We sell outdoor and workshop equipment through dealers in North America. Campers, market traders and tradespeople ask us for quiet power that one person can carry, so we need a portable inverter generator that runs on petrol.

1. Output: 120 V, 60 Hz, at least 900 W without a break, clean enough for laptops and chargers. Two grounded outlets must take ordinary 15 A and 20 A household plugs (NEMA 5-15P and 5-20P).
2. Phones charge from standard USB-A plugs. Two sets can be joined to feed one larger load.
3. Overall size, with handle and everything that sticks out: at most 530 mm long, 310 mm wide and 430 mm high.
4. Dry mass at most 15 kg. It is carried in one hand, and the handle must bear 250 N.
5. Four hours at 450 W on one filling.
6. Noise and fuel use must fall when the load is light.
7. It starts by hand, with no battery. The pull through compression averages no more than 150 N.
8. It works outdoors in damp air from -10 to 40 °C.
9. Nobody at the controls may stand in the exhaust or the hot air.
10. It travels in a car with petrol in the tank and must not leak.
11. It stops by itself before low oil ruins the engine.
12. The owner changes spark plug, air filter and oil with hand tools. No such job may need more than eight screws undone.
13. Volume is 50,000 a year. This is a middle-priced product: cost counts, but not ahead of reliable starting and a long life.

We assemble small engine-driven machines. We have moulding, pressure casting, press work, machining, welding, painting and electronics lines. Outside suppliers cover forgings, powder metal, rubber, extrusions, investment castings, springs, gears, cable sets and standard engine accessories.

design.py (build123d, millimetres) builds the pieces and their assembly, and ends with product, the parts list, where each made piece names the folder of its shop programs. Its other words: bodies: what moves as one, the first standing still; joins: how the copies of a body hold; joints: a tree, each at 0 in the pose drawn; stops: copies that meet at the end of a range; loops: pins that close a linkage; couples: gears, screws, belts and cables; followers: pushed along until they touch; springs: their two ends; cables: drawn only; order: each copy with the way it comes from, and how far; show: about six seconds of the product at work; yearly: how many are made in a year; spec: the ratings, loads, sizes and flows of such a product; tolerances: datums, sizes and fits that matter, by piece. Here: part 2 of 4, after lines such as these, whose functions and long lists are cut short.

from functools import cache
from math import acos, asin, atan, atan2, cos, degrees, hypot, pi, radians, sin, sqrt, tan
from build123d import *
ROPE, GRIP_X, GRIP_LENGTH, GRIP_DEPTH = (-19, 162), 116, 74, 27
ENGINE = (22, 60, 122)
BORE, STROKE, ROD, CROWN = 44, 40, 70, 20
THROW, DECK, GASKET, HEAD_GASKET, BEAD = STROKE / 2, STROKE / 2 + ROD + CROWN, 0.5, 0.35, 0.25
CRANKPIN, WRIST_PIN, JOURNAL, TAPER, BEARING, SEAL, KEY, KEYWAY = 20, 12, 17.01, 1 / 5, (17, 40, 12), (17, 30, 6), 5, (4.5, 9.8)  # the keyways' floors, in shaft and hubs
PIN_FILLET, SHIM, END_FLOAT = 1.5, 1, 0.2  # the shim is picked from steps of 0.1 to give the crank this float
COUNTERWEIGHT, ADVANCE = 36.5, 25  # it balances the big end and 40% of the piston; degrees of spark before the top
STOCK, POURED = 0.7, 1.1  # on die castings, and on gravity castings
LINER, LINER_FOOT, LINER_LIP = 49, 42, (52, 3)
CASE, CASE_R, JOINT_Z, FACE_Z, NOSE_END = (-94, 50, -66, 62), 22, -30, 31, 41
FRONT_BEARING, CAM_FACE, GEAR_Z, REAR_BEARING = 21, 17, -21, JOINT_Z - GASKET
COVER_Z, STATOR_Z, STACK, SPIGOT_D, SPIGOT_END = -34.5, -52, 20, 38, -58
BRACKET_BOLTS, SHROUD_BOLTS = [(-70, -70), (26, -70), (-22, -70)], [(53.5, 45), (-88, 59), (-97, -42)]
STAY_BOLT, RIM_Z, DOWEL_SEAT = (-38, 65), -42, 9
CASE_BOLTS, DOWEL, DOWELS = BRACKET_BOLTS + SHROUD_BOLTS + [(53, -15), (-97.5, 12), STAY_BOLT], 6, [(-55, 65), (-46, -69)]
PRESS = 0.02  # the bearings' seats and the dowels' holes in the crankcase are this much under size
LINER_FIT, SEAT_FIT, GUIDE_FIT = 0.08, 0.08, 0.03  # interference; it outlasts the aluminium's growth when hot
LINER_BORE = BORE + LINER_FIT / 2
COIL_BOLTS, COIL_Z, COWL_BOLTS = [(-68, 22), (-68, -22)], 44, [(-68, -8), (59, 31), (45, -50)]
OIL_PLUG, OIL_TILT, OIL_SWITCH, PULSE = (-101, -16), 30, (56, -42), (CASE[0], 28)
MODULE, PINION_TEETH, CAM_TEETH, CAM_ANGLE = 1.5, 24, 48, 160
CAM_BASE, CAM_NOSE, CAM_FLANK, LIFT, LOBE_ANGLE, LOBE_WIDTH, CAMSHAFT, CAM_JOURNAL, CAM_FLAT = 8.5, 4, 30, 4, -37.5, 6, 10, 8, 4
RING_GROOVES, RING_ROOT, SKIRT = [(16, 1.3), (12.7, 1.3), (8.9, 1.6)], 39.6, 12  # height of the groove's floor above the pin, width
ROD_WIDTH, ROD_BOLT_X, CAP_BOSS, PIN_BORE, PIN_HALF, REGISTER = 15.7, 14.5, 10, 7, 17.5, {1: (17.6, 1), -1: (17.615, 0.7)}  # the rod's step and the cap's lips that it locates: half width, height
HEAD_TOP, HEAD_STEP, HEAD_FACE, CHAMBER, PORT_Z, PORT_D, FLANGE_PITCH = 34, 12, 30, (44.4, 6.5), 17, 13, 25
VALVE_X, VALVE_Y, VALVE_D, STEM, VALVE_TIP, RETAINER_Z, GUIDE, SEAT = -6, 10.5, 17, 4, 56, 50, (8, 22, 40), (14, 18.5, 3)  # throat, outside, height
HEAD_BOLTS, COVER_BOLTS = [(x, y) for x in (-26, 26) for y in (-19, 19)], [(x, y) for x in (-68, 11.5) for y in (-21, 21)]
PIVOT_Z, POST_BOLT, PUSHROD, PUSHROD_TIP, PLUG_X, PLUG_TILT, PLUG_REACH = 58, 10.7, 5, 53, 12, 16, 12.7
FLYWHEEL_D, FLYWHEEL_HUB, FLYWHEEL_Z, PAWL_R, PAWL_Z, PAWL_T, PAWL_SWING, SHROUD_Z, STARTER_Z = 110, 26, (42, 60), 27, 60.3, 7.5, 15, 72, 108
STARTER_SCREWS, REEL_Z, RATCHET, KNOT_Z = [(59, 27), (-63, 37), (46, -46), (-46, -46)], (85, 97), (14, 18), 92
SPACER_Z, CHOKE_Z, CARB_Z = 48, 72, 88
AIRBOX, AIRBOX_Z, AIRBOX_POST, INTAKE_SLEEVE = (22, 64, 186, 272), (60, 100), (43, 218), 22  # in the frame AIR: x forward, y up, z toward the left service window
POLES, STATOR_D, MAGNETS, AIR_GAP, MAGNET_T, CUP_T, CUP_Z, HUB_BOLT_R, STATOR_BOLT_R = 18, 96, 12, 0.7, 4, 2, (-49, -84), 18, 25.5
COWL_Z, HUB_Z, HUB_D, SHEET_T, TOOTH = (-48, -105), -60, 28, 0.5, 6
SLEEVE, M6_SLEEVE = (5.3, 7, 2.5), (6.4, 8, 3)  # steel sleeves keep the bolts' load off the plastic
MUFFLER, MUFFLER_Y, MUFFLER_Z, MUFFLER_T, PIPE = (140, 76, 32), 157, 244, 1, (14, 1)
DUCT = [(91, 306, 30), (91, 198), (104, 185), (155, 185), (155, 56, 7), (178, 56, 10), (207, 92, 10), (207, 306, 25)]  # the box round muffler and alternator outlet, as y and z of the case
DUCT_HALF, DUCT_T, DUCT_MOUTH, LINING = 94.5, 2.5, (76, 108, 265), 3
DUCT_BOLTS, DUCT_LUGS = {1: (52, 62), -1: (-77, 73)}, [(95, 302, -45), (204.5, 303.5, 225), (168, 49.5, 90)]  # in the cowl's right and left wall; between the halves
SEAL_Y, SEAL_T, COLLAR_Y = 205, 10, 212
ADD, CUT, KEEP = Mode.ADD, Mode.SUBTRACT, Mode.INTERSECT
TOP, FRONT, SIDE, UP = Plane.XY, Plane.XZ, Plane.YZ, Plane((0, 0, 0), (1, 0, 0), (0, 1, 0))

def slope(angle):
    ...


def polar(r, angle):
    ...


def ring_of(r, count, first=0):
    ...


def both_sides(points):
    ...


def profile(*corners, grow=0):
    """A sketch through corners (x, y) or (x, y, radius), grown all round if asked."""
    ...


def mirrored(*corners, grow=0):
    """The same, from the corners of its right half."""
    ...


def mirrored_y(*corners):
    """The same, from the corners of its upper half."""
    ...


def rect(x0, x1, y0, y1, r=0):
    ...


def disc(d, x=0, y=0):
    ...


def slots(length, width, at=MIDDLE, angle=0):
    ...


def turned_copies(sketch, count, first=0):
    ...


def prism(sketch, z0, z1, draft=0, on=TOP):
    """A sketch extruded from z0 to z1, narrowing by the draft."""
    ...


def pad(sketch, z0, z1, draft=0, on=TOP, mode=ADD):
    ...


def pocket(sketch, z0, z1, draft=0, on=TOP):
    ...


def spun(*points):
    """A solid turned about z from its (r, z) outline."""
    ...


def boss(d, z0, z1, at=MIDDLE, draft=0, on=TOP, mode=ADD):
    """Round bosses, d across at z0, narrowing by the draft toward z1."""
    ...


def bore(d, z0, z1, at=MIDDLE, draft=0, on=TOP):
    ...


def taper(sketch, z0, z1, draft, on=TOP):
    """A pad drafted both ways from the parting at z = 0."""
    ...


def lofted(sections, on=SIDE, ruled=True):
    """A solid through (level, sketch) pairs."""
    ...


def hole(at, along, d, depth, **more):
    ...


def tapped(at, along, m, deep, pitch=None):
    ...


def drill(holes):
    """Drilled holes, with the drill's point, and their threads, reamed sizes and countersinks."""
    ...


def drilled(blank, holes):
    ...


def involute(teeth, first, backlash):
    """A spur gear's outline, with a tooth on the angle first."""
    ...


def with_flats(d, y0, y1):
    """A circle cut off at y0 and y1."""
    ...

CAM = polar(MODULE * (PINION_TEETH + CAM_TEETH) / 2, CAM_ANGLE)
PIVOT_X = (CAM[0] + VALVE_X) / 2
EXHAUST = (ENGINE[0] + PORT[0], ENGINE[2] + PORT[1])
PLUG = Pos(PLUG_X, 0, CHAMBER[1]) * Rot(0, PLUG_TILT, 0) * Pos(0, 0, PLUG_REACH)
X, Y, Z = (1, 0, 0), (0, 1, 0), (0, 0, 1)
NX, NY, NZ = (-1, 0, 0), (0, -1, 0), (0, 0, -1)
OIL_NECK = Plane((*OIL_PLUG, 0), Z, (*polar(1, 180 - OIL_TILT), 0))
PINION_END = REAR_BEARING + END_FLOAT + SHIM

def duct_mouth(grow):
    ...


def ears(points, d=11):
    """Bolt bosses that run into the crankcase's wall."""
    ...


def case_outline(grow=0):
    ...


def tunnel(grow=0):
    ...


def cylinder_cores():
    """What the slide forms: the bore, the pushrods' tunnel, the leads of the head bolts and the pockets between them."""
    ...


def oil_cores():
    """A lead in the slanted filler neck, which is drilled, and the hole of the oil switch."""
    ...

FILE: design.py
def crankcase_casting():
    joint, deck = JOINT_Z - STOCK, DECK + STOCK
    with BuildPart() as p:
        taper(case_outline(), joint, FACE_Z - 0.5, 1)
        pad(ears(CASE_BOLTS + DOWELS, 11.6), 0, joint, 1)
        pad(ears(BRACKET_BOLTS + SHROUD_BOLTS, 11.6), 0, FACE_Z, 1)
        pad(Pos(*STAY_BOLT) * rect(-5.8, 5.8, -5, 6.5), 0, joint, 1)  # this one runs into the lowest fin
        boss(22, -24, 0, on=OIL_NECK)
        boss(21, CASE[1] - 2, OIL_SWITCH[0], [(OIL_SWITCH[1], 0)], 3, SIDE)
        # Cylinder, pushrod tunnel, fins and deck
        boss(56, CASE[3] - 2, DECK - 2, on=UP)
        pad(mirrored_y((CAM[0] - 8, 0), (CAM[0] - 7.6, 19, 6), (CAM[0] + 7.6, 19, 6), (CAM[0] + 8, 0)), CASE[3] - 2, DECK - 2, on=UP)
        fin = prism(profile((-46, -14), (-30, -36, 16), (50, -36, 26), (50, 36, 26), (-30, 36, 16), (-46, 14)), 0, DECK, on=UP)
        add([prism(rect(-46, 48, y - 1.6, y + 1.6), 0, z, 1) & fin for y in range(71, 103, 8) for z in (-37, 37)])
        add(prism(mirrored_y((-63, 0), (-62, 30, 6), (33, 30, 6), (34, 0)), DECK - 6, deck, on=UP) & prism(mirrored_y((DECK - 4.6, 0), (DECK - 4, 31), (DECK + 2, 31)), -70, 40, on=SIDE))
        for x in (-26, 26):
            taper(rect(x - 5.5, x + 5.5, DECK - 25.5, DECK - 2, 1), -24.5, 24.5, 1)
        for root, (x, y) in zip((37, -58), DUCT_BOLTS.values()):  # the cowl's bosses, and the rib that its left wall laps
            taper(rect(root, x, y - 14, y), -1.7, 1.7, 3)
            taper(rect(root, x, y - 4.3, y + 4.3), -4.3, 4.3, 2)
        taper(rect(DUCT_BOLTS[-1][0], DUCT_BOLTS[-1][0] + 3.6, CASE[3] - 3, 70), JOINT_Z + 2, FACE_Z - 1, 1)
        # The room inside, with the seats of bearing, camshaft and pushrods
        pocket(case_outline(-3.85), JOINT_Z - 2, 27, 1.5)
        boss(49, 28, FRONT_BEARING, draft=3)
        boss(15, 28, CAM_FACE - STOCK, [CAM], 3)
        pad(profile((CAM[0] - 4.6, 50, 3), (CAM[0] + 4.6, 50, 3), (CAM[0] + 4.6, CASE[3] - 1), (CAM[0] - 4.6, CASE[3] - 1)), 28, -16, 1)
        add(spun((0, 29), (24.5, 29), (24, 36.5), (19.5, 36.5), (19, NOSE_END), (0, NOSE_END)))
        boss(15, 29, 32, [CAM], 3)
        boss(11, 29, COIL_Z, COIL_BOLTS, 1.5)
        bore(BEARING[1] - 1, FRONT_BEARING, FRONT_BEARING + BEARING[2] - STOCK, draft=2)
        bore(SEAL[1] - 1, NOSE_END, FRONT_BEARING + BEARING[2] - STOCK, draft=2)
        bore(7.2, CAM_FACE - STOCK, CAM_FACE + 10, [CAM], 3)
        bore(4, COIL_Z, COIL_Z - 12, COIL_BOLTS, 2)
        bore(4.8, joint, 0, CASE_BOLTS, 0.8)
        bore(DOWEL - 0.7, joint, JOINT_Z + DOWEL_SEAT, DOWELS[:1], 0.8)  # this one stops short of the pushrods' tunnel
        bore(DOWEL - 0.7, joint, 0, DOWELS[1:], 0.8)
        bore(4.8, FACE_Z, 0, BRACKET_BOLTS + SHROUD_BOLTS, 0.8)
        add([*cylinder_cores(), *oil_cores()], mode=CUT)
    return p.part


CRANKCASE_HOLES = [
    *[tapped((x, y, JOINT_Z), Z, 6, 13) for x, y in CASE_BOLTS], *[tapped((x, y, FACE_Z), NZ, 6, 13) for x, y in BRACKET_BOLTS + SHROUD_BOLTS],
    *[tapped((x, y, COIL_Z), NZ, 5, 10) for x, y in COIL_BOLTS], *[tapped((x, DECK, z), NY, 6, 18) for x, z in HEAD_BOLTS],
    *[hole((CAM[0], CASE[3] - 2, z), NY, PUSHROD - 0.2, 13, ream=PUSHROD) for z in (-VALVE_Y, VALVE_Y)], hole((CAM[0], CASE[3] - 2, 0), NY, 5, 13),
    *[tapped((x, y, 0), (-side, 0, 0), 5, 9) for side, (x, y) in DUCT_BOLTS.items()],
    tapped((*OIL_PLUG, 0), tuple(-OIL_NECK.z_dir), 16, 22, 1.5), tapped((*OIL_SWITCH, 0), NX, 12, 13, 1.25), hole((*PULSE, 0), X, 5.8, 7, ream=6)]


def make_crankcase():
    with BuildPart() as p:
        add(crankcase_casting())
        pocket([case_outline(1), *[disc(18, *at) for at in CASE_BOLTS + DOWELS]], JOINT_Z, JOINT_Z - 1)
        bore(20, JOINT_Z, JOINT_Z - 8, [STAY_BOLT])
        split(bisect_by=UP.offset(DECK), keep=Keep.BOTTOM)
        bore(16, CAM_FACE, CAM_FACE - 1, [CAM])
        bore(BEARING[1] - PRESS, FRONT_BEARING, FRONT_BEARING + BEARING[2])
        bore(SEAL[1], FRONT_BEARING, NOSE_END)
        bore(LINER, 50, DECK, on=UP)
        bore(LINER_LIP[0] + 0.1, DECK - LINER_LIP[1], DECK, on=UP)
        drill([hole((*CAM, CAM_FACE), Z, CAM_JOURNAL, 10.5), *[hole((x, y, JOINT_Z), Z, DOWEL - PRESS, DOWEL_SEAT) for x, y in DOWELS], *CRANKCASE_HOLES])
    return p.part


def joint_outline(room=False):
    with BuildSketch() as s:
        add([case_outline(-0.5), *ears(CASE_BOLTS + DOWELS, 12.6)])
        if room:
            add(case_outline(-3.9), mode=CUT)
    return s.face()


def make_case_gasket():
    with BuildPart() as p:
        pad(joint_outline(True), -GASKET, 0)
        bore(6.4, -GASKET, 0, CASE_BOLTS)
        bore(DOWEL + 0.2, -GASKET, 0, DOWELS)
    return p.part


def cover_casting():
    joint, seat = REAR_BEARING + STOCK, STATOR_Z - STOCK
    with BuildPart() as p:
        pad([case_outline(-0.5), *ears(CASE_BOLTS + DOWELS, 12.6), *slots(22, 12.6, [(COWL_BOLTS[1][0] - 4.7, COWL_BOLTS[1][1])]), disc(12.6, *COWL_BOLTS[2])], joint, COVER_Z, 3)
        add(prism(case_outline(-5), COVER_Z, RIM_Z, 3) - prism(case_outline(-8.2), RIM_Z, COVER_Z, 3))  # keeps the joint flat between its bolts
        add(spun((0, COVER_Z), (24.5, COVER_Z), (24, -46), (SPIGOT_D / 2 + 1.5, -46), (SPIGOT_D / 2 + 1.2, seat), (0, seat)))
        boss(SPIGOT_D + 2 * STOCK, seat, SPIGOT_END, draft=2)
        pad(turned_copies(profile((18, -5), (STATOR_BOLT_R + 5.4, -5, 4.9), (STATOR_BOLT_R + 5.4, 5, 4.9), (18, 5)), 3, 90), COVER_Z, seat, 1.5)
        pad(turned_copies(rect(23, 63, -1.5, 1.5), 3, 0)[1:] + [rect(23, 43, -1.5, 1.5)], COVER_Z, COVER_Z - 6, 3)
        boss(15, COVER_Z, -44, [CAM], 2)
        boss(11, COVER_Z, COWL_Z[0], COWL_BOLTS, 2)
        bore(BEARING[1] - 1, joint, REAR_BEARING - BEARING[2] + STOCK, draft=2)
        bore(SEAL[1] - 1, SPIGOT_END, REAR_BEARING - BEARING[2] + STOCK, draft=2)
        bore(7.2, joint, REAR_BEARING - 8.5, [CAM], 3)
        bore(4, seat, seat + 13, ring_of(STATOR_BOLT_R, 3, 90), 2)
        bore(4, COWL_Z[0], COWL_Z[0] + 12, COWL_BOLTS, 2)
    return p.part


COVER_HOLES = [*[hole((x, y, COVER_Z), Z, 6.6, 6) for x, y in CASE_BOLTS], *[tapped((x, y, COWL_Z[0]), Z, 5, 9) for x, y in COWL_BOLTS],
               *[tapped((x, y, STATOR_Z), Z, 5, 11) for x, y in ring_of(STATOR_BOLT_R, 3, 90)]]


def make_case_cover():
    with BuildPart() as p:
        add(cover_casting())
        split(bisect_by=TOP.offset(REAR_BEARING), keep=Keep.BOTTOM)
        add(spun((SPIGOT_D / 2, STATOR_Z), (33, STATOR_Z), (33, SPIGOT_END), (SPIGOT_D / 2, SPIGOT_END)), mode=CUT)
        bore(BEARING[1] - PRESS, REAR_BEARING, REAR_BEARING - BEARING[2])
        bore(SEAL[1], REAR_BEARING, SPIGOT_END)
        drill([hole((*CAM, REAR_BEARING), NZ, CAM_JOURNAL, 9), *[hole((x, y, REAR_BEARING), NZ, DOWEL + 0.03, 6) for x, y in DOWELS], *COVER_HOLES])
    return p.part


def make_liner():
    with BuildPart() as p:
        lip, length = LINER_LIP, DECK - LINER_FOOT
        add(spun((LINER_BORE / 2, 0), (lip[0] / 2, 0), (lip[0] / 2, -lip[1]), ((LINER + LINER_FIT) / 2, -lip[1]), ((LINER + LINER_FIT) / 2, 2 - length), (LINER / 2 - 0.5, -length), (LINER_BORE / 2, -length)))
    return p.part


CRANK_FRONT = [(23, FRONT_BEARING), (JOURNAL, FLYWHEEL_Z[0]), (None, FLYWHEEL_Z[1] - 1), (10, 71.5)]  # diameter, and where it ends; none: a taper
CRANK_REAR = [(23, GEAR_Z), (18.03, PINION_END), (JOURNAL, HUB_Z), (None, CUP_Z[1] - 1), (10, -100)]
KEYSEATS = [(51, 14, KEYWAY[0]), ((GEAR_Z + PINION_END) / 2, 8, 6), (-71, 14, KEYWAY[0])]  # middle, length, floor


def cone(length):
    """The radius of a taper, so far from its journal."""
    return (JOURNAL - abs(length) * TAPER) / 2


def shaft_steps(steps, start, chamfer=0.5):
    """The (r, z) outline of a stepped shaft."""
    points, way = [], 1 if steps[-1][1] > start else -1
    for d, end in steps:
        if d:
            points += [(d / 2, start), (d / 2, end - way * chamfer), (d / 2 - chamfer, end)]
        else:
            points[-2:] = [(JOURNAL / 2, start), (cone(end - start), end)]
        start = end
    return points


def crank_webs():
    with BuildPart() as p:
        with BuildSketch(TOP.offset(8)):
            Circle(COUNTERWEIGHT)
            add(mirrored((0, 20), (13.5, 20), (13.5, 3, 5), (40, 0), (40, -40), (0, -40)), mode=KEEP)
            add(disc(27, 0, THROW))
        extrude(amount=13)
        pad(mirrored((0, 9), (40, 9 + 40 * slope(4)), (40, 20 - 40 * slope(4)), (0, 20)), -40, 40, on=FRONT, mode=KEEP)
    return [p.part, p.part.mirror(TOP)]


def make_crankshaft():
    with BuildPart() as p:
        add(crank_webs())
        add(Pos(0, THROW) * spun((0, -12), (12.5, -12), (12.5, -8), (CRANKPIN / 2 - 0.02, -8, PIN_FILLET), (CRANKPIN / 2 - 0.02, 8, PIN_FILLET), (12.5, 8), (12.5, 12), (0, 12)))
        for steps, start in ((CRANK_FRONT, 17), (CRANK_REAR, -17)):
            add(spun((0, start), *shaft_steps(steps, start), (0, steps[-1][1])))
        for z, length, floor in KEYSEATS:
            pocket(slots(length, KEY, [(0, -z)], 90), floor, floor + KEY, on=UP)
    return p.part


def keyway(top, z0, z1):
    pocket(rect(-KEY / 2, KEY / 2, 0, top), z0, z1)


def taper_bore(z0, z1):
    bore(JOURNAL, z0, z1, draft=degrees(atan(TAPER / 2)))


def make_pinion():
    with BuildPart() as p:
        pad(involute(PINION_TEETH, CAM_ANGLE, 0.1), 0, PINION_END - GEAR_Z)
        bore(18, 0, -10)
        keyway(11.3, 0, -10)
    return p.part

def make_cam_gear():
    with BuildPart() as p:
        pad(involute(CAM_TEETH, CAM_ANGLE + 180 + 180 / CAM_TEETH, 0.2), GEAR_Z - 0.5, GEAR_Z - 8.5)
        for z0, z1 in ((GEAR_Z, GEAR_Z - 3), (GEAR_Z - 9, GEAR_Z - 6)):
            bore(62, z0, z1, draft=3)
        boss(17, GEAR_Z - 3, GEAR_Z + 4, draft=1)
        boss(17, GEAR_Z - 6, REAR_BEARING + 0.3, draft=1)
        pocket(with_flats(CAMSHAFT - 0.05, -CAMSHAFT, CAM_FLAT), GEAR_Z + 4, REAR_BEARING)
        bore(2.5, GEAR_Z - 3, GEAR_Z - 6, [polar(27, CAM_ANGLE + 180)])  # timing mark
    return p.part


CAMSHAFT_STEPS = [(CAM_JOURNAL - 0.04, -38), (CAMSHAFT - 0.05, REAR_BEARING + 0.3), (CAMSHAFT - 0.05, CAM_FACE - 0.2), (CAM_JOURNAL - 0.04, 26)]


def make_camshaft():
    with BuildPart() as p:
        for half in (CAMSHAFT_STEPS[2:], CAMSHAFT_STEPS[1::-1]):
            add(spun((0, 0), *shaft_steps(half, 0), (0, half[1][1])))
        pocket(rect(-6, 6, CAM_FLAT, 6), -40, 30)
    return p.part


def make_cam_lobe():
    """Base circle, two flanks and a nose, all tangent."""
    reach = CAM_BASE + LIFT - CAM_NOSE
    a, b = CAM_FLANK - CAM_BASE, CAM_FLANK - CAM_NOSE
    turn = degrees(acos((b * b - a * a - reach * reach) / (2 * a * reach)))
    with BuildPart() as p:
        with BuildSketch(TOP.rotated((0, 0, LOBE_ANGLE))):
            with BuildLine():
                centre = Vector(polar(-a, turn))
                x, y, _ = centre + (Vector(reach, 0) - centre) * (CAM_FLANK / b)
                ThreePointArc(polar(CAM_BASE, turn), (-CAM_BASE, 0), polar(CAM_BASE, -turn))
                RadiusArc(polar(CAM_BASE, -turn), (x, -y), -CAM_FLANK)
                ThreePointArc((x, -y), (CAM_BASE + LIFT, 0), (x, y))
                RadiusArc((x, y), polar(CAM_BASE, turn), -CAM_FLANK)
            make_face()
        extrude(amount=LOBE_WIDTH / 2, both=True)
        pocket(with_flats(CAMSHAFT, -CAMSHAFT, CAM_FLAT + 0.03), -5, 5)
    return p.part


def piston_pin_cores():
    return [FRONT.location * spun((0, side * 8), (WRIST_PIN / 2 - 1.2, side * 8), (WRIST_PIN / 2 - 0.6, side * 25), (0, side * 25)) for side in (1, -1)]


def piston_casting():
    low, r = -SKIRT - POURED, BORE / 2 + POURED
    with BuildPart() as p:
        add(spun((0, CROWN + POURED), (r, CROWN + POURED), (r + 0.6, low), (0, low)))
        room = spun((0, -SKIRT - 2), (19.4, -SKIRT - 2), (18.8, 2), (16.3, 7), (16, CROWN - 5.5, 3), (0, CROWN - 5.5))
        for side in (1, -1):  # pin bosses
            room -= prism(profile((-9, -9.5, 8), (9, -9.5, 8), (10, CROWN), (-10, CROWN)), side * 8, side * 21, on=FRONT) & prism(profile((-side * 9.2, -12), (-side * 8, CROWN), (-side * 22, CROWN), (-side * 22, -12)), -12, 12, on=SIDE)
        add([room, *piston_pin_cores()], mode=CUT)
    return p.part


PISTON = [(BORE / 2 - 0.04, -SKIRT), (BORE / 2 - 0.04, 7.5), (BORE / 2 - 0.2, 7.5), (BORE / 2 - 0.2, CROWN)]
CLIP_GROOVE = (13.2, 17.6, 1.1)  # diameter, from the middle, width
DRAIN_HOLES = [hole((*polar(BORE / 2, a), RING_GROOVES[2][0] + RING_GROOVES[2][1] / 2), (*polar(-1, a), 0), 1.5, 7) for a in (-25, 25, 155, 205)]  # behind the oil ring


def make_piston():
    with BuildPart() as p:
        add(piston_casting())
        add(spun((0, -SKIRT), *PISTON, (0, CROWN)), mode=KEEP)
        add([spun((RING_ROOT / 2, z), (BORE, z), (BORE, z + w), (RING_ROOT / 2, z + w)) for z, w in RING_GROOVES], mode=CUT)
        bore(WRIST_PIN, -30, 30, on=FRONT)
        for side in (1, -1):
            bore(CLIP_GROOVE[0], side * CLIP_GROOVE[1], side * sum(CLIP_GROOVE[1:]), on=FRONT)
        drill(DRAIN_HOLES)
    return p.part


def make_piston_pin():
    with BuildPart() as p:
        r, h = WRIST_PIN / 2 - 0.015, PIN_HALF
        add(spun((PIN_BORE / 2, -h), (r - 0.3, -h), (r, 0.3 - h), (r, h - 0.3), (r - 0.3, h), (PIN_BORE / 2, h)))
    return p.part


def big_end(height, low):
    """Half the big end, above y = low, with its bolt bosses."""
    taper(with_flats(28.5, low, 20), -ROD_WIDTH / 2, ROD_WIDTH / 2, 2)
    taper(rect(-ROD_BOLT_X - 4.7, ROD_BOLT_X + 4.7, low, height), -4.8, 4.8, 2)


def big_end_core(side):
    """Its mouth is chamfered to clear the crankpin's fillet."""
    r = CRANKPIN / 2
    add(spun((0, 0), (r - 0.55, 0), (r - 0.35, side * 6.2), (r + 1.45, side * 8), (0, side * 8)), mode=CUT)


def split_face(way):
    """What is milled off the rod (1) or the cap (-1): the cap's lips fit the rod's step."""
    half, step = REGISTER[way]
    return mirrored((half, 0), (half, way * step), (25, way * step), (25, -5))


def rod_casting():
    with BuildPart() as p:
        big_end(13, -STOCK)
        taper(mirrored((13, 11), (6.5, 26, 30), (5, ROD - 7)), -4.5, 4.5, 3)
        taper(disc(19, 0, ROD), -ROD_WIDTH / 2, ROD_WIDTH / 2, 2)
        for side in (1, -1):
            pocket(mirrored((4.5, 18, 2), (2.5, ROD - 13, 2)), side * 4.5, side * 1.5, 8)
            big_end_core(side)
            bore(WRIST_PIN - 0.6, side * 8, 0, [(0, ROD)], 2)
    return p.part


ROD_HOLES = [*[tapped((side * ROD_BOLT_X, 0, 0), Y, 5, 15) for side in (1, -1)], hole((0, ROD + 10, 0), NY, 2.5, 5), hole((*polar(23, 62), 0), (*polar(-1, 62), 0), 2.5, 14)]  # bolts, and oil to both ends
CAP_HOLES = [hole((side * ROD_BOLT_X, 0, 0), Y, 5.3, 12) for side in (1, -1)]


def make_rod():
    with BuildPart() as p:
        add(rod_casting())
        pocket(split_face(1), -9, 9)
        bore(CRANKPIN, -9, 9)
        bore(WRIST_PIN, -9, 9, [(0, ROD)])
        drill(ROD_HOLES)
    return p.part


def cap_casting():
    with BuildPart() as p:
        big_end(CAP_BOSS + 0.1, -STOCK - REGISTER[-1][1])
        taper(mirrored((3.5, 12), (1.8, 38, 1.5)), -2, 2, 3)  # oil dipper
        for side in (1, -1):
            big_end_core(side)
    return p.part


def make_rod_cap():
    with BuildPart() as p:
        add(cap_casting())
        pocket(split_face(-1), -9, 9)
        bore(CRANKPIN, -9, 9)
        drill(CAP_HOLES)
    return p.part


def port_cores():
    return [Pos(VALVE_X, 0, PORT_Z) * UP.location * spun((0, side * 18), (5.2, side * 18), (5.8, side * 33), (0, side * 33)) for side in (1, -1)]


def oil_return(grow=0):
    """The pocket over the pushrods' tunnel."""
    return rect(-56.5 - grow, -44 + grow, -17 - grow, 17 + grow, 4 + grow)


def head_casting():
    low, top = -POURED, HEAD_TOP + POURED
    with BuildPart() as p:
        pad(rect(-74.5, 9, -29, 29, 7), low, top, 2)
        pad(rect(0, 48, -29, 29, 7), low, HEAD_STEP, 2)
        pad([rect(0, 18, y - 6.5, y + 6.5, 6) for y in (-21, 21)], HEAD_STEP - 1, top, 2)
        pad([rect(x - 2.2, x + 2.2, -27, 27, 2) for x in (35.5, 44.5)], HEAD_STEP - 1, 29, 2)  # fins
        pad(rect(0, 26, -10.5, 10.5, 10), HEAD_STEP - 1, 21, 3)  # plug boss
        pad(rect(VALVE_X - 20, VALVE_X + 20, -HEAD_FACE - 2.1, HEAD_FACE + 2.1, 1), low, 29, 2)  # port flanges
        pocket(oil_return(), low, HEAD_TOP - 6, 3)
        pocket(rect(-71, -61.5, -15, 15, 4), low, HEAD_TOP - 6, 3)  # lightens the overhang, outside the gasket
        bore(CHAMBER[0] - 2, low, CHAMBER[1] - POURED, draft=5)
        bore(12.4, CHAMBER[1] - POURED, PORT_Z + 3, [(VALVE_X, y) for y in (-VALVE_Y, VALVE_Y)], 3)
        add(port_cores(), mode=CUT)
    return p.part


HEAD_HOLES = [
    *[hole((x, y, 0), Z, 6.6, HEAD_TOP + 2 if x < 0 else HEAD_STEP + 2) for x, y in HEAD_BOLTS], *[tapped((x, y, HEAD_TOP), NZ, 5, 10) for x, y in COVER_BOLTS],
    *[tapped((PIVOT_X + side * POST_BOLT, 0, HEAD_TOP), NZ, 5, 11) for side in (1, -1)], hole((CAM[0], 0, 0), Z, 6, HEAD_TOP + 2),
    *[h for side in (1, -1) for h in (
        hole((CAM[0], side * VALVE_Y, 0), Z, PUSHROD + 0.2, HEAD_TOP + 2),
        hole((VALVE_X, side * VALVE_Y, CHAMBER[1] + SEAT[2]), Z, SEAT[0], 11.5),
        hole((VALVE_X, side * HEAD_FACE, PORT_Z), (0, -side, 0), PORT_D, HEAD_FACE - VALVE_Y),
        *[tapped((VALVE_X + x * FLANGE_PITCH / 2, side * HEAD_FACE, PORT_Z), (0, -side, 0), 5, 11) for x in (1, -1)])],
    tapped(tuple(PLUG.position), tuple(-Plane(PLUG).z_dir), 10, PLUG_REACH + 4, 1)]  # spark plug, M10 x 1


def make_head():
    with BuildPart() as p:
        add(head_casting())
        pad(rect(-80, 50, -HEAD_FACE, HEAD_FACE), 0, HEAD_TOP, mode=KEEP)
        bore(CHAMBER[0], 0, CHAMBER[1])
        bore(SEAT[1], CHAMBER[1], CHAMBER[1] + SEAT[2], [(VALVE_X, y) for y in (-VALVE_Y, VALVE_Y)])
        bore(GUIDE[0], PORT_Z, HEAD_TOP, [(VALVE_X, y) for y in (-VALVE_Y, VALVE_Y)])
        bore(22, 0, 30, on=Plane(PLUG))
        drill(HEAD_HOLES)
    return p.part


def gasket_form(z):
    """One side of the head gasket at z, with a bead round the bore, on the liner's lip, and one round the oil's way."""
    with BuildPart() as p:
        pad(rect(-80, 50, -45, 45), -10, z)
        for line in (lambda grow: disc(BORE + 5 + 2 * grow), lambda grow: oil_return(2.4 + grow)):
            outer, inner = (lofted([(z, line(side * 1.5)), (z + BEAD, line(side * 0.3))], TOP) for side in (1, -1))
            add(outer - inner)
    return p.part


def gasket_blank():
    return rect(-62.5, 34, -29, 29, 6) - [disc(CHAMBER[0]), tunnel(), *[disc(6.6, *at) for at in HEAD_BOLTS]]


def make_head_gasket():
    """Its beads are drawn free, into the head, which presses them flat."""
    with BuildPart() as p:
        add(gasket_form(0))
        add(gasket_form(-HEAD_GASKET), mode=CUT)
        pad(gasket_blank(), -1, 1, mode=KEEP)
    return p.part


VALVE = [(0, 5), (VALVE_D / 2, 5), (VALVE_D / 2, CHAMBER[1] - 0.2), (6.8, 8), (STEM / 2 + 1, 9.2), (STEM / 2 - 0.02, 11), (STEM / 2 - 0.02, VALVE_TIP - 0.3), (STEM / 2 - 0.3, VALVE_TIP), (0, VALVE_TIP)]
VALVE_GROOVE = (3.2, RETAINER_Z + 1.8, RETAINER_Z + 2.65)  # for an E-clip DIN 6799


def make_valve():
    with BuildPart() as p:
        add(spun(*VALVE))
        d, z0, z1 = VALVE_GROOVE
        add(spun((d / 2, z0), (3, z0), (3, z1), (d / 2, z1)), mode=CUT)
    return p.part


SEAT_FACE = [(8.3, 0), (7.6, 0.7)]


def make_valve_seat(stock=0):
    with BuildPart() as p:
        face, outer = [(r - stock, z) for r, z in SEAT_FACE], (SEAT[1] + SEAT_FIT) / 2 + stock
        add(spun(*face, (face[1][0], SEAT[2]), (outer, SEAT[2]), (outer, 0)))
    return p.part


def make_valve_guide(stock=0):
    with BuildPart() as p:
        r, z0, z1 = (GUIDE[0] + GUIDE_FIT) / 2 + stock, *GUIDE[1:]
        add(spun((STEM / 2 - stock, z0), (r - 0.7, z0), (r - 0.2, z0 + 0.4), (r, z0 + 0.4), (r, z1), (STEM / 2 - stock, z1)))
    return p.part


def make_retainer():
    with BuildPart() as p:
        add(spun((2.1, -2), (5.3, -2), (5.3, 0), (7, 0), (7, 3.3), (3.9, 3.3), (3.7, 2.05), (2.1, 2.05)))  # the recess shuts the clip in
    return p.part


def tube(outer, wire, length):
    with BuildPart() as p:
        boss(outer, 0, length)
        bore(outer - 2 * wire, 0, length)
    return p.part


SPRINGS = {"valve": (13.6, 1.4, 4, RETAINER_Z - HEAD_TOP, 23), "detent": (4.6, 0.6, 6, 8.55, 11), "pawl": (4.4, 0.4, 8, 9, 12.5)}  # outside, wire, coils, fitted, free


def make_valve_spring():
    return tube(*SPRINGS["valve"][:2], SPRINGS["valve"][3])


def make_detent_spring():
    return tube(*SPRINGS["detent"][:2], SPRINGS["detent"][3])


def make_pawl_spring():
    return tube(*SPRINGS["pawl"][:2], SPRINGS["pawl"][3])


PUSHROD_FOOT = CAM[1] + CAM_BASE + 2.5 - DECK - HEAD_GASKET
PUSHROD_LINE = [(0, PUSHROD_FOOT), (2.1, PUSHROD_FOOT), (PUSHROD / 2 - 0.02, PUSHROD_FOOT + 0.4), (PUSHROD / 2 - 0.02, PUSHROD_TIP - 1.2), (1.6, PUSHROD_TIP - 0.4), (0.7, PUSHROD_TIP), (0, PUSHROD_TIP)]
TAPPET = [(0, 0), (8.2, 0), (8.5, 0.3), (8.5, 2.5), (4.5, 3.2), (4.4, 9), (PUSHROD / 2 - 0.03, 9), (PUSHROD / 2 - 0.03, 2.5), (0, 2.5)]


def make_pushrod():
    with BuildPart() as p:
        add(spun(*PUSHROD_LINE))
    return p.part


def make_tappet():
    with BuildPart() as p:
        add(spun(*TAPPET))
    return p.part


ARM, ROCKER_BORE = VALVE_X - PIVOT_X, 6.08
ROCKER_HOLES = [tapped((-ARM, 4, 0), NY, 5, 10)]
POST_HOLES = [hole((side * POST_BOLT, 6, 0), NY, 5.3, 8) for side in (1, -1)]


def rocker_blank(stock=0):
    with BuildPart() as p:
        with BuildSketch():
            add([disc(13), disc(8, ARM, VALVE_TIP - PIVOT_Z + 4), profile((-ARM - 5, -2.5, 1.5), (0, -4.5), (ARM, 0.5), (ARM, 6), (0, 6), (-ARM + 6, 4), (-ARM - 5, 4, 1.5))])
            add(disc(ROCKER_BORE - 2 * stock), mode=CUT)
        extrude(amount=4, both=True)
    return p.part


def make_rocker():
    return drilled(rocker_blank(), ROCKER_HOLES)


def post_blank(stock=0):
    with BuildPart() as p:
        pad(mirrored((15, 0), (15, 6), (6, 6), (6, PIVOT_Z - HEAD_TOP + 6, 5.9)), -6.4, 6.4)
        bore(6 - stock, -7, 7, [(0, PIVOT_Z - HEAD_TOP)])
    return p.part


def make_rocker_post():
    return drilled(post_blank(), POST_HOLES)


ROCKER_SHAFT = [(0, -17.5), (2.6, -17.5), (3.015, -17.1), (3.015, 17.1), (2.6, 17.5), (0, 17.5)]
SHAFT_GROOVES = [(5, 14.7, 15.45), (5, -15.45, -14.7)]  # for E-clips DIN 6799


def make_rocker_shaft():
    with BuildPart() as p:
        add(spun(*ROCKER_SHAFT))
        add([spun((d / 2, z0), (4, z0), (4, z1), (d / 2, z1)) for d, z0, z1 in SHAFT_GROOVES], mode=CUT)
    return p.part


def cover_rim(room=False):
    with BuildSketch() as s:
        add([rect(-62.5, 6.5, -28.5, 28.5, 8), *[rect(-74, 17.5, y - 6, y + 6, 5.9) for y in (-21, 21)]])
        if room:
            add(rect(-59.5, 3.5, -25.5, 25.5, 5), mode=CUT)
    return s.face()


def make_cover_gasket():
    with BuildPart() as p:
        pad(cover_rim(True), 0, GASKET)
        bore(5.4, 0, GASKET, COVER_BOLTS)
    return p.part


BREATHER_HOLES = [hole((-30, -28.5, 28), Y, 7.8, 7, ream=8)]


def valve_cover_casting():
    with BuildPart() as p:
        pad(cover_rim(), 0, 3)
        pad(rect(-62.3, 6.3, -28.3, 28.3, 8), 0, 41, 1.5)
        fillet(p.faces().sort_by(Axis.Z)[-1].edges(), 5)
        with BuildPart(mode=CUT) as room:
            extrude(rect(-59.8, 3.8, -25.8, 25.8, 5.5), 38.5, taper=1.5)
            fillet(room.faces().sort_by(Axis.Z)[-1].edges(), 2.5)
        bore(5.6, 0, 3, COVER_BOLTS)
    return p.part


def make_valve_cover():
    return drilled(valve_cover_casting(), BREATHER_HOLES)


def flange(z0, z1, d=PORT_D):
    """The two-bolt flange of the ports."""
    pad(rect(-19, 19, -11.5, 11.5, 9), z0, z1)
    bore(d, z0, z1)
    bore(5.4, z0, z1, both_sides([(FLANGE_PITCH / 2, 0)]))


def make_port_gasket():
    with BuildPart() as p:
        flange(0, GASKET)
    return p.part


def make_exhaust_gasket():
    return make_port_gasket()


def make_exhaust_flange():
    with BuildPart() as p:
        flange(0, 3, PIPE[0] - 2 * PIPE[1])
    return p.part


def make_intake_spacer():
    length = SPACER_Z - HEAD_FACE - 2 * GASKET
    with BuildPart() as p:
        pad(rect(-19, 19, -11.5, 11.5, 9), 0, length, 1)
        bore(PORT_D + 0.4, length, 0, draft=0.7)
        bore(5.8, length, 0, both_sides([(FLANGE_PITCH / 2, 0)]), 0.7)
    return p.part


FOAM = 12


def foam_frame(z0, z1):
    """One of the two ribs that squeeze the foam's edge between them."""
    x0, x1, y0, y1 = AIRBOX
    boxes = [rect(x0 + k, x1 - k, y0 + k, y1 - k, 10 - k) for k in (5.5, 7.5)]
    add(prism(boxes[0], z0, z1, 1) - prism(boxes[1], z1, z0, 1))


AIRBOX_SEAT, AIRBOX_PORT = CARB_Z + GASKET - ENGINE[1], (EXHAUST[1], -EXHAUST[0])


def air_box_pins():
    """What the slide forms: the port, the breather hose's hole, and those of the bolts' sleeves."""
    x, (y, z) = AIRBOX_SEAT, AIRBOX_PORT
    return [prism(disc(PORT_D, y, z), x, x + 5, on=SIDE), prism(disc(8, y, z + 64), x, x + 5, on=SIDE),
            *[prism(disc(SLEEVE[1] + 0.1, y, z + side * FLANGE_PITCH / 2), x, x + INTAKE_SLEEVE, on=SIDE) for side in (1, -1)]]


def make_air_box():
    """The filter's chamber opens toward the service window, and a flat neck leads from it to the carburettor."""
    z0, z1 = AIRBOX_Z
    x0, x1, y0, y1 = AIRBOX
    x, (y, z) = AIRBOX_SEAT, AIRBOX_PORT
    neck = lambda k: rect(x + 0.3 + k, x + INTAKE_SLEEVE - 0.3 - k, y - 16.5 + k, y + 16.5 - k, 4 - k)
    with BuildPart() as p:
        pad(rect(*AIRBOX, 8), z1, z0, 1)
        pad(neck(0), z0, z - 22, 0.6)
        pad(Pos(y, z) * rect(-11.5, 11.5, -19, 19, 9), x, x + INTAKE_SLEEVE, on=SIDE)
        pocket(rect(x0 + 2.2, x1 - 2.2, y0 + 2.2, y1 - 2.2, 5.8), z1, z0 + 2.5, 1)
        pocket(neck(2.2), z0 + 2.5, z - 19.5, 0.6)
        boss(9, z0 + 2.5, z1, [AIRBOX_POST], 1)
        bore(3.4, z1, z1 - 14, [AIRBOX_POST], 0.5)
        bore(5.5, z0, z1 - 16, [AIRBOX_POST], 1)
        foam_frame(z0 + 2.5, z1 - FOAM - 2)
        add(air_box_pins(), mode=CUT)
    return p.part


def make_air_filter():
    x0, x1, y0, y1 = AIRBOX
    with BuildPart() as p:
        pad(rect(x0 + 2.2, x1 - 2.2, y0 + 2.2, y1 - 2.2, 5.8), 0, FOAM)
        bore(7, 0, FOAM, [AIRBOX_POST])  # tight on the post
    return p.part


def make_air_box_lid():
    x0, x1, y0, y1 = AIRBOX
    z = AIRBOX_Z[1]
    with BuildPart() as p:
        pad(rect(*AIRBOX, 8), z, z + 2.4, 1)
        pad(rect(x0 + 2.5, x1 - 2.5, y0 + 2.5, y1 - 2.5, 5.5), z, z - 2, 3)
        pocket(rect(x0 + 4.5, x1 - 4.5, y0 + 4.5, y1 - 4.5, 3.5), z - 2, z, 3)
        foam_frame(z, z - 2 - 0.3 * FOAM)
        pocket(slots(32, 4, [(AIRBOX_POST[0] + x, 244) for x in (-8, 0, 8)], 90), z, z + 2.4)
        bore(4.6, z, z + 2.4, [AIRBOX_POST])
    return p.part


# ---- Flywheel and starter
SPRING_LINE = Pos(21.5, 12) * Rot(0, 0, 20)  # a pawl's spring starts here, and runs along x
DOVETAIL = [(-58, -20), (-42, -24), (-42, 24), (-58, 20)]  # of the ignition magnet, which spans both legs of the coil, and of its counterweight
POCKETS = [Rot(0, 0, turn - ADVANCE) for turn in (0, 180)]


def flywheel_hub_blank():
    """The steel hub bears the taper's wedging and the key; its six-sided collar locks it in the casting."""
    z0, z1 = FLYWHEEL_Z
    with BuildPart() as p:
        boss(FLYWHEEL_HUB, z0, z1)
        pad(profile(*[(x, y, 5) for x, y in ring_of(17, 6)]), z0 + 5, z1 - 6)
        bore(HUB_CORE, z0, z1)
        keyway(KEYWAY[1], z0, z1)
    return p.part


def make_flywheel_hub():
    with BuildPart() as p:
        add(flywheel_hub_blank())
        taper_bore(*FLYWHEEL_Z)
    return p.part

def flywheel_casting():
    z0, z1 = FLYWHEEL_Z
    r, hub = FLYWHEEL_D / 2, FLYWHEEL_HUB / 2
    with BuildPart() as p:
        add(spun((hub, z0), (18.2, z0), (18.5, z0 + 6), (r - 7, z0 + 6), (r - 6.5, z0), (r - 0.15, z0), (r, z0 + 10), (18.5, z0 + 10), (18.1, z1), (hub, z1)))
        add(flywheel_hub_blank(), mode=CUT)
        pad([Rot(0, 0, 22.5 * k + 10) * Pos(46, 0) * Rot(0, 0, 25) * rect(-2 if k % 8 == 1 else -8, 8, -1.3, 1.3, 1.2) for k in range(16)], z0 + 10, SHROUD_Z - 4, 1.5)
        for turn in (0, 180):
            pad(Rot(0, 0, turn) * disc(11, PAWL_R, 0), z0 + 10, z1, 3)
            pad(Rot(0, 0, turn) * SPRING_LINE * rect(SPRINGS["pawl"][3] - 0.3, 13.5, -5, 4.5, 1), z0 + 10, z1 + PAWL_T, 1.5)  # seats the spring, and stops the pawl
        pad([turn * rect(-47, -38.5, -27.5, 27.5, 3) for turn in POCKETS], z0 + 6, z0, 3)
        pocket([turn * profile(*DOVETAIL, grow=0.3) for turn in POCKETS], z0, z0 + 7, 2)
        bore(4, z1, z0 + 6, both_sides([(PAWL_R, 0)]), 2)
    return p.part


FLYWHEEL_HOLES = [tapped((side * PAWL_R, 0, FLYWHEEL_Z[1]), NZ, 5, 14) for side in (1, -1)]


def make_flywheel():
    return drilled(flywheel_casting(), FLYWHEEL_HOLES)


def dovetail(thickness):
    with BuildPart() as p:
        pad(profile(*DOVETAIL) & disc(FLYWHEEL_D), 0, -thickness)
    return p.part


def make_counterweight():  # thicker than the magnet, to weigh the same
    return dovetail(7.8)


PAWL_LUG = 5.3
PAWL_HOLES = [hole(tuple((SPRING_LINE * Pos(PAWL_LUG, 0, PAWL_T / 2)).position), (*polar(-1, SPRING_LINE.orientation.Z), 0), 4.7, PAWL_LUG)]  # holds the spring


def pawl_blank():
    with BuildPart() as p:
        with BuildSketch():
            seat = [tuple((SPRING_LINE * Pos(x, y)).position)[:2] for x, y in ((PAWL_LUG, -3.7), (PAWL_LUG, 3.7), (-3, 3.7))]
            add([disc(11.5, PAWL_R, 0), profile(polar(RATCHET[0], 49), (22.3, 2.5), (29.5, 4), *seat, polar(RATCHET[1] + 1, 49))])
            add(disc(6.1, PAWL_R, 0), mode=CUT)
        extrude(amount=PAWL_T)
    return p.part


def make_pawl():
    return drilled(pawl_blank(), PAWL_HOLES)


def shroud_duct(grow=0):
    """It leads the fan's air to the fins of cylinder and head, where the cowl takes it over."""
    right = DUCT_BOLTS[1][0] + DUCT_T
    return profile((-59, 20), (46, 20), (46, 52), (right, 56), (right, 144, 4), (17, 144, 4), (17, 114, 4), (-59, 114, 8), grow=grow)


def make_fan_shroud():
    with BuildPart() as p:
        pad([disc(125), rect(-96, 0, -33, 33, 8), rect(-59, 46, 20, 78, 8)], FACE_Z, SHROUD_Z, 1)
        pad(shroud_duct(), FACE_Z, SPACER_Z + 2, 1)
        pad([profile((x * 0.8, y * 0.8 - 9), (x * 0.8, y * 0.8 + 9), (x, y + 4), (x, y - 4)) for x, y in SHROUD_BOLTS[:1]] + [disc(14, x, y) for x, y in SHROUD_BOLTS]
            + [profile((-95, 30), (-40, 30), (-30, 112), (-30, 144, 4), (-80, 144, 4), (-80, 66), (-95, 59)), profile((-104, -42), (-92, -47), (-76, -30), (-95, -22))], FACE_Z, FACE_Z + 3)
        boss(10.6, FACE_Z, SHROUD_Z, STARTER_SCREWS, 1)
        pocket([disc(120), rect(-93.5, 0, -30.5, 30.5, 5.5), rect(-56.5, 43.5, 22.5, 75.5, 5.5)], FACE_Z, SHROUD_Z - 2.4, 1)
        pocket(shroud_duct(-2.5), FACE_Z, SPACER_Z - 0.4, 1)
        bore(92, SHROUD_Z - 3, SHROUD_Z)
        bore(3.4, SHROUD_Z, SHROUD_Z - 14, STARTER_SCREWS, 0.5)
        bore(6.4, FACE_Z, SHROUD_Z - 16, STARTER_SCREWS, 1)
        bore(M6_SLEEVE[1] + 0.1, FACE_Z, FACE_Z + 3, SHROUD_BOLTS)
        bore(12, SHROUD_Z - 3, SHROUD_Z, [(-80, 0)])  # ignition leads
    return p.part


CAGE_Z, ROPE_Y, ROPE_Z = REEL_Z[1] - 2, ROPE[1] - ENGINE[2], sum(REEL_Z) / 2


def starter_room():
    return spun((0, SHROUD_Z), (50.5, SHROUD_Z), (50, CAGE_Z), (47.6, CAGE_Z), (47.4, STARTER_Z - 2.4, 2.6), (0, STARTER_Z - 2.4))


def make_starter_housing():
    """A lid on a cage of ribs, between which the fan draws its air."""
    top = STARTER_Z
    with BuildPart() as p:
        pad([Rot(0, 0, a) * rect(46, 62, -1.6, 1.6) for a in range(0, 360, 20) if a != 40], SHROUD_Z, top - 5, 1)
        add(spun((0, SHROUD_Z), (62, SHROUD_Z), (49.8, top - 5), (0, top - 5)), mode=KEEP)
        add(spun((0, CAGE_Z), (50, CAGE_Z), (49.7, top, 5), (0, top)))
        pad([disc(124), disc(20, 42, ROPE_Y)], SHROUD_Z, SHROUD_Z + 3, 1)
        pad(rect(40, 44.4, ROPE_Y - 7.5, ROPE_Y + 7.5, 1.5), SHROUD_Z + 3, ROPE_Z + 10, 1)  # a fork leads the rope straight off the reel
        pocket(rect(39, 46, ROPE_Y - 2.8, ROPE_Y + 2.8), ROPE_Z + 10, ROPE_Z - 1.8, 2)
        fillet(p.faces().sort_by_distance((42.2, ROPE_Y, ROPE_Z - 1.8))[0].edges().filter_by(Axis.Y), 1.8)
        pad([Rot(0, 0, degrees(atan2(y, x))) * profile((55, -7), (hypot(x, y) + 6, -6, 5.9), (hypot(x, y) + 6, 6, 5.9), (55, 7)) for x, y in STARTER_SCREWS], SHROUD_Z, SHROUD_Z + 3, 1)
        add(starter_room(), mode=CUT)
        add(spun((36.3, top - 2), (36.5, REEL_Z[1] + 0.6), (38.2, REEL_Z[1] + 0.6), (38.4, top - 2)))  # the spring's drum
        pocket(rect(35, 40, -0.6, 0.6), REEL_Z[1], top - 2.4, 0.5)
        add(spun((0, top - 2), (6, top - 2), (5.8, REEL_Z[0] + 3), (0, REEL_Z[0] + 3)))
        bore(3.9, REEL_Z[0] + 3, top - 6, draft=0.5)
        pad([disc(13), *turned_copies(rect(5, 37, -1, 1), 6)], top, top + 4, 2)  # ribs against the rope's pull on the post
        bore(7.9, top + 4, top - 4, draft=3)
        bore(4.6, SHROUD_Z, SHROUD_Z + 3, STARTER_SCREWS)
    return p.part


def ratchet():
    low, high = RATCHET
    with BuildSketch() as s:
        with BuildLine():
            for a in range(50, 410, 90):
                Line(polar(low, a), polar(high, a))
                ThreePointArc(polar(high, a), polar(low + 2.2, a + 25), polar(low, a + 55))
                RadiusArc(polar(low, a + 55), polar(low, a + 90), -low)
        make_face()
    return s.face()


def make_reel():
    z0, z1 = REEL_Z
    with BuildPart() as p:
        add(spun((0, z0), (45, z0), (44.9, z0 + 2), (30, z0 + 2.6), (30, z1 - 2.6), (44.9, z1 - 2), (44.8, z1), (27.6, z1), (27.3, z0 + 2.6), (9.6, z0 + 2.6), (9.2, STARTER_Z - 3), (0, STARTER_Z - 3)))
        pad(ratchet(), z0, PAWL_Z + 0.5, 0.55)
        add(spun((0, PAWL_Z), (11.3, PAWL_Z), (10.9, z0), (7.2, z0), (7, z0 + 3.3), (0, z0 + 3.3)), mode=CUT)
        bore(12.4, STARTER_Z, z0, draft=0.5)
        pocket(rect(-10, -7.6, -0.6, 0.6), STARTER_Z, z1 + 1, 0.5)  # takes the spring's inner hook
        bore(4.4, 26, 31, [(0, KNOT_Z)], on=SIDE)  # the rope's knot lies behind it, inside the drum
    return p.part


# ---- Alternator
def make_lamination():
    r = STATOR_D / 2
    with BuildPart() as p:
        with BuildSketch():
            add(turned_copies(mirrored_y((25, TOOTH / 2), (r - 3.4, TOOTH / 2), (r - 2.2, 6.4), (r + 1, 6.7)), POLES))
            Circle(r, mode=KEEP)
            Circle(31.5)
            add([disc(SPIGOT_D + 0.1), *[disc(5.3, *at) for at in ring_of(STATOR_BOLT_R, 3, 90)]], mode=CUT)
        extrude(amount=-SHEET_T)
    return p.part


CUP_R = STATOR_D / 2 + AIR_GAP + MAGNET_T
CUP_HOLES = [(25.1, 0, 0), *[(5.5, *at) for at in ring_of(HUB_BOLT_R, 3, 30)], *[(14, *at) for at in ring_of(35, 10)]]


def cup_body(grow, rim):
    return spun((0, rim), (CUP_R + grow, rim), (CUP_R + grow, CUP_Z[1] - grow, 6 + grow), (0, CUP_Z[1] - grow))


def make_rotor_cup():
    with BuildPart() as p:
        add(cup_body(CUP_T, CUP_Z[0]))
        add(cup_body(0, CUP_Z[0]), mode=CUT)
        pocket([disc(*h) for h in CUP_HOLES], CUP_Z[1], CUP_Z[1] - CUP_T)
    return p.part


HUB_CORE, HUB_HOLES = 11.2, [tapped((x, y, CUP_Z[1]), Z, 5, 8) for x, y in ring_of(HUB_BOLT_R, 3, 30)]


def hub_blank():
    z = CUP_Z[1]
    with BuildPart() as p:
        add(spun((HUB_CORE / 2, HUB_Z), (HUB_D / 2, HUB_Z), (HUB_D / 2, z + 6), (24, z + 6), (24, z), (12.5, z), (12.5, z - CUP_T), (HUB_CORE / 2, z - CUP_T)))
        keyway(KEYWAY[1], HUB_Z, z - CUP_T)
    return p.part


def make_rotor_hub():
    with BuildPart() as p:
        add(hub_blank())
        taper_bore(HUB_Z, CUP_Z[1] - CUP_T)
        drill(HUB_HOLES)
    return p.part


def make_impeller():
    z = CUP_Z[1] - CUP_T
    with BuildPart() as p:
        boss(108, z, z - 2.5, draft=1)
        pad(turned_copies(rect(42.5, 53, -1, 1), 24, 7.5), z - 2.5, z - 14, 1)
        pocket([disc(26), *[disc(SLEEVE[1] + 0.1, *at) for at in ring_of(HUB_BOLT_R, 3, 30)], *[disc(*h) for h in CUP_HOLES[4:]]], z, z - 2.5)
    return p.part


def make_alternator_cover():
    z0, z1 = COWL_Z
    with BuildPart() as p:
        add(spun((0, z0), (61, z0), (60, z1, 5), (0, z1)))
        pad([Rot(0, 0, degrees(atan2(y, x))) * profile((57, -7), (hypot(x, y) + 6, -6, 5.9), (hypot(x, y) + 6, 6, 5.9), (57, 7)) for x, y in COWL_BOLTS], z0, z0 - SLEEVE[2], 1)
        add(spun((0, z0), (58.6, z0), (57.6, z1 + 2.4, 2.6), (0, z1 + 2.4)), mode=CUT)
        pocket(turned_copies(Pos(47.5, 0) * slots(14, 8)[0], 24), z1, z1 + 2.4)
        bore(SLEEVE[1] + 0.1, z0, z0 - SLEEVE[2], COWL_BOLTS)
    return p.part


# ---- Exhaust, mounts and inverter
INLET = (EXHAUST[0], EXHAUST[1] - MUFFLER_Z)
BAFFLE_HOLES = [(x, y) for x in (-56, -46, 46, 56) for y in (-20, -10, 0, 10, 20)]


def muffler_rim():
    return rect(-MUFFLER[0] / 2 - 10, MUFFLER[0] / 2 + 10, -MUFFLER[1] / 2 - 10, MUFFLER[1] / 2 + 10, 32)


def muffler_form(grow):
    """The punch's side of a muffler half, or with grow the die's."""
    w, h, depth = MUFFLER
    with BuildPart() as p:
        pad(rect(-w, w, -h, h), grow - 10, grow)
        pad(rect(-w / 2 - grow, w / 2 + grow, -h / 2 - grow, h / 2 + grow, 22 + grow), 0, depth + grow)
        fillet(p.faces().sort_by(Axis.Z)[-1].edges(), 8 + grow)
        fillet(p.faces().filter_by(Axis.Z).sort_by(Axis.Z)[1].inner_wires()[0].edges(), 5 - grow)
    return p.part


def make_muffler_half():
    with BuildPart() as p:
        add(muffler_form(MUFFLER_T))
        add(muffler_form(0), mode=CUT)
        pad(muffler_rim(), 0, 50, mode=KEEP)
        bore(PIPE[0] + 0.2, 20, 50, [INLET])
    return p.part


def make_baffle():
    with BuildPart() as p:
        pad(muffler_rim(), -MUFFLER_T / 2, MUFFLER_T / 2)
        bore(5, -1, 1, BAFFLE_HOLES)
    return p.part


PIPE_LENGTH = 50


def make_exhaust_pipe():
    return tube(*PIPE, PIPE_LENGTH)


STAY_Z = 242
STAY = dict(length=24, t=3, height=MUFFLER_Y - MUFFLER[2] - 1.5 * MUFFLER_T - ENGINE[1] + COVER_Z, legs=(62, 22), holes=[(-4, STAY_Z - ENGINE[2] - STAY_BOLT[1]), (4, 14)])


def make_muffler_stay():
    """Its long leg lies under a case bolt, and its short one is plug-welded to the muffler."""
    t, h, (low, high) = STAY["t"], STAY["height"], STAY["legs"]
    with BuildPart() as p:
        pad(profile((0, 0, 2 * t), (0, h, 2 * t), (-high, h), (-high, h - t), (-t, h - t, t), (-t, t, t), (-low, t), (-low, 0)), -STAY["length"] / 2, STAY["length"] / 2, on=SIDE)
        for (x, y), z in zip(STAY["holes"], (0, h - t)):
            bore(6.6, z, z + t, [(x, -y)])
    return p.part


def duct_box(side, inset=0):
    return prism(profile(*DUCT, grow=-inset), ENGINE[0], side * (DUCT_HALF - inset), 1, SIDE)


def duct_cowl(side):
    return prism(profile((29, 173), (106.5, 173), (106.5, 186), (112, 186), (112, 266.5), (29, 266.5)), ENGINE[0], ENGINE[0] + DUCT_BOLTS[side][0] + side * DUCT_T, 1, SIDE)


def duct_openings(side):
    """The room round cylinder and head, the arch over the exhaust flange, and the mouth toward the grille."""
    x, (half, low, high) = ENGINE[0], DUCT_MOUTH
    return [prism(profile((20, 150), (104, 150), (104, 187.5), (115, 187.5), (115, 264), (20, 264)), x, x + DUCT_BOLTS[side][0], 1, SIDE),
            prism(profile((x, 255), (x + side * 32, 255), (x + side * 24, 270), (x, 270.5)), -85, -100, on=FRONT),
            prism(profile((x, low), (side * half, low + 1.3, 4), (side * half, high - 1.3, 4), (x, high)), -195, -210, on=FRONT)]


def duct_half(side):
    """Half the duct that carries the fans' air round cylinder, head and muffler and out of the case."""
    x, lugs = ENGINE[0], [at[:2] for at in DUCT_LUGS]
    wall, bolt = x + DUCT_BOLTS[side][0], (ENGINE[1], ENGINE[2] + DUCT_BOLTS[side][1])
    with BuildPart() as p:
        add([duct_box(side), duct_cowl(side)])
        pad([Pos(y, z) * Rot(0, 0, turn) * profile((-5, -5, 4.5), (8.5, -7), (8.5, 7), (-5, 5, 4.5)) for y, z, turn in DUCT_LUGS], x, x + side * 3, 1, SIDE)
        if side < 0:
            boss(9, x, x - 13, lugs, 1, SIDE)
            pad([Pos(y, z) * Rot(0, 0, turn) * rect(3, 8.5, -1.2, 1.2) for y, z, turn in DUCT_LUGS], x, x - 13, 1, SIDE)
            pocket(rect(20, 102.4, 150, 188), wall + 1, wall - DUCT_T, on=SIDE)  # passes over the crankcase's ear
        add([duct_box(side, DUCT_T), *duct_openings(side)], mode=CUT)
        pocket([profile((-53, 20), (41, 20), (41, 90.3), (x, 90.7), (-53, 89.8)), disc(25, 41, ENGINE[1])], 261, 268)  # valve cover and spark plug
        bore(120.6, -150, -162, [(x, ENGINE[2])], on=FRONT)  # sits on the alternator's cover
        bore(4.6 if side > 0 else 3.4, x, x + side * 13, lugs, 0.5, SIDE)
        bore(SLEEVE[1] + 0.1, wall, wall + side * DUCT_T, [bolt], on=SIDE)
    return p.part


def make_right_duct():
    return duct_half(1)


def make_left_duct():
    return duct_half(-1)


def duct_lining(side):
    with BuildPart() as p:
        add(duct_box(side, DUCT_T))
        add([duct_box(side, DUCT_T + LINING), *duct_openings(side)], mode=CUT)
        split(bisect_by=TOP.offset(DUCT[2][1] + DUCT_T))
    return p.part


def make_duct_seal():
    with BuildPart() as p:
        pad(duct_mouth(11) - duct_mouth(1), 0, SEAL_T)
    return p.part
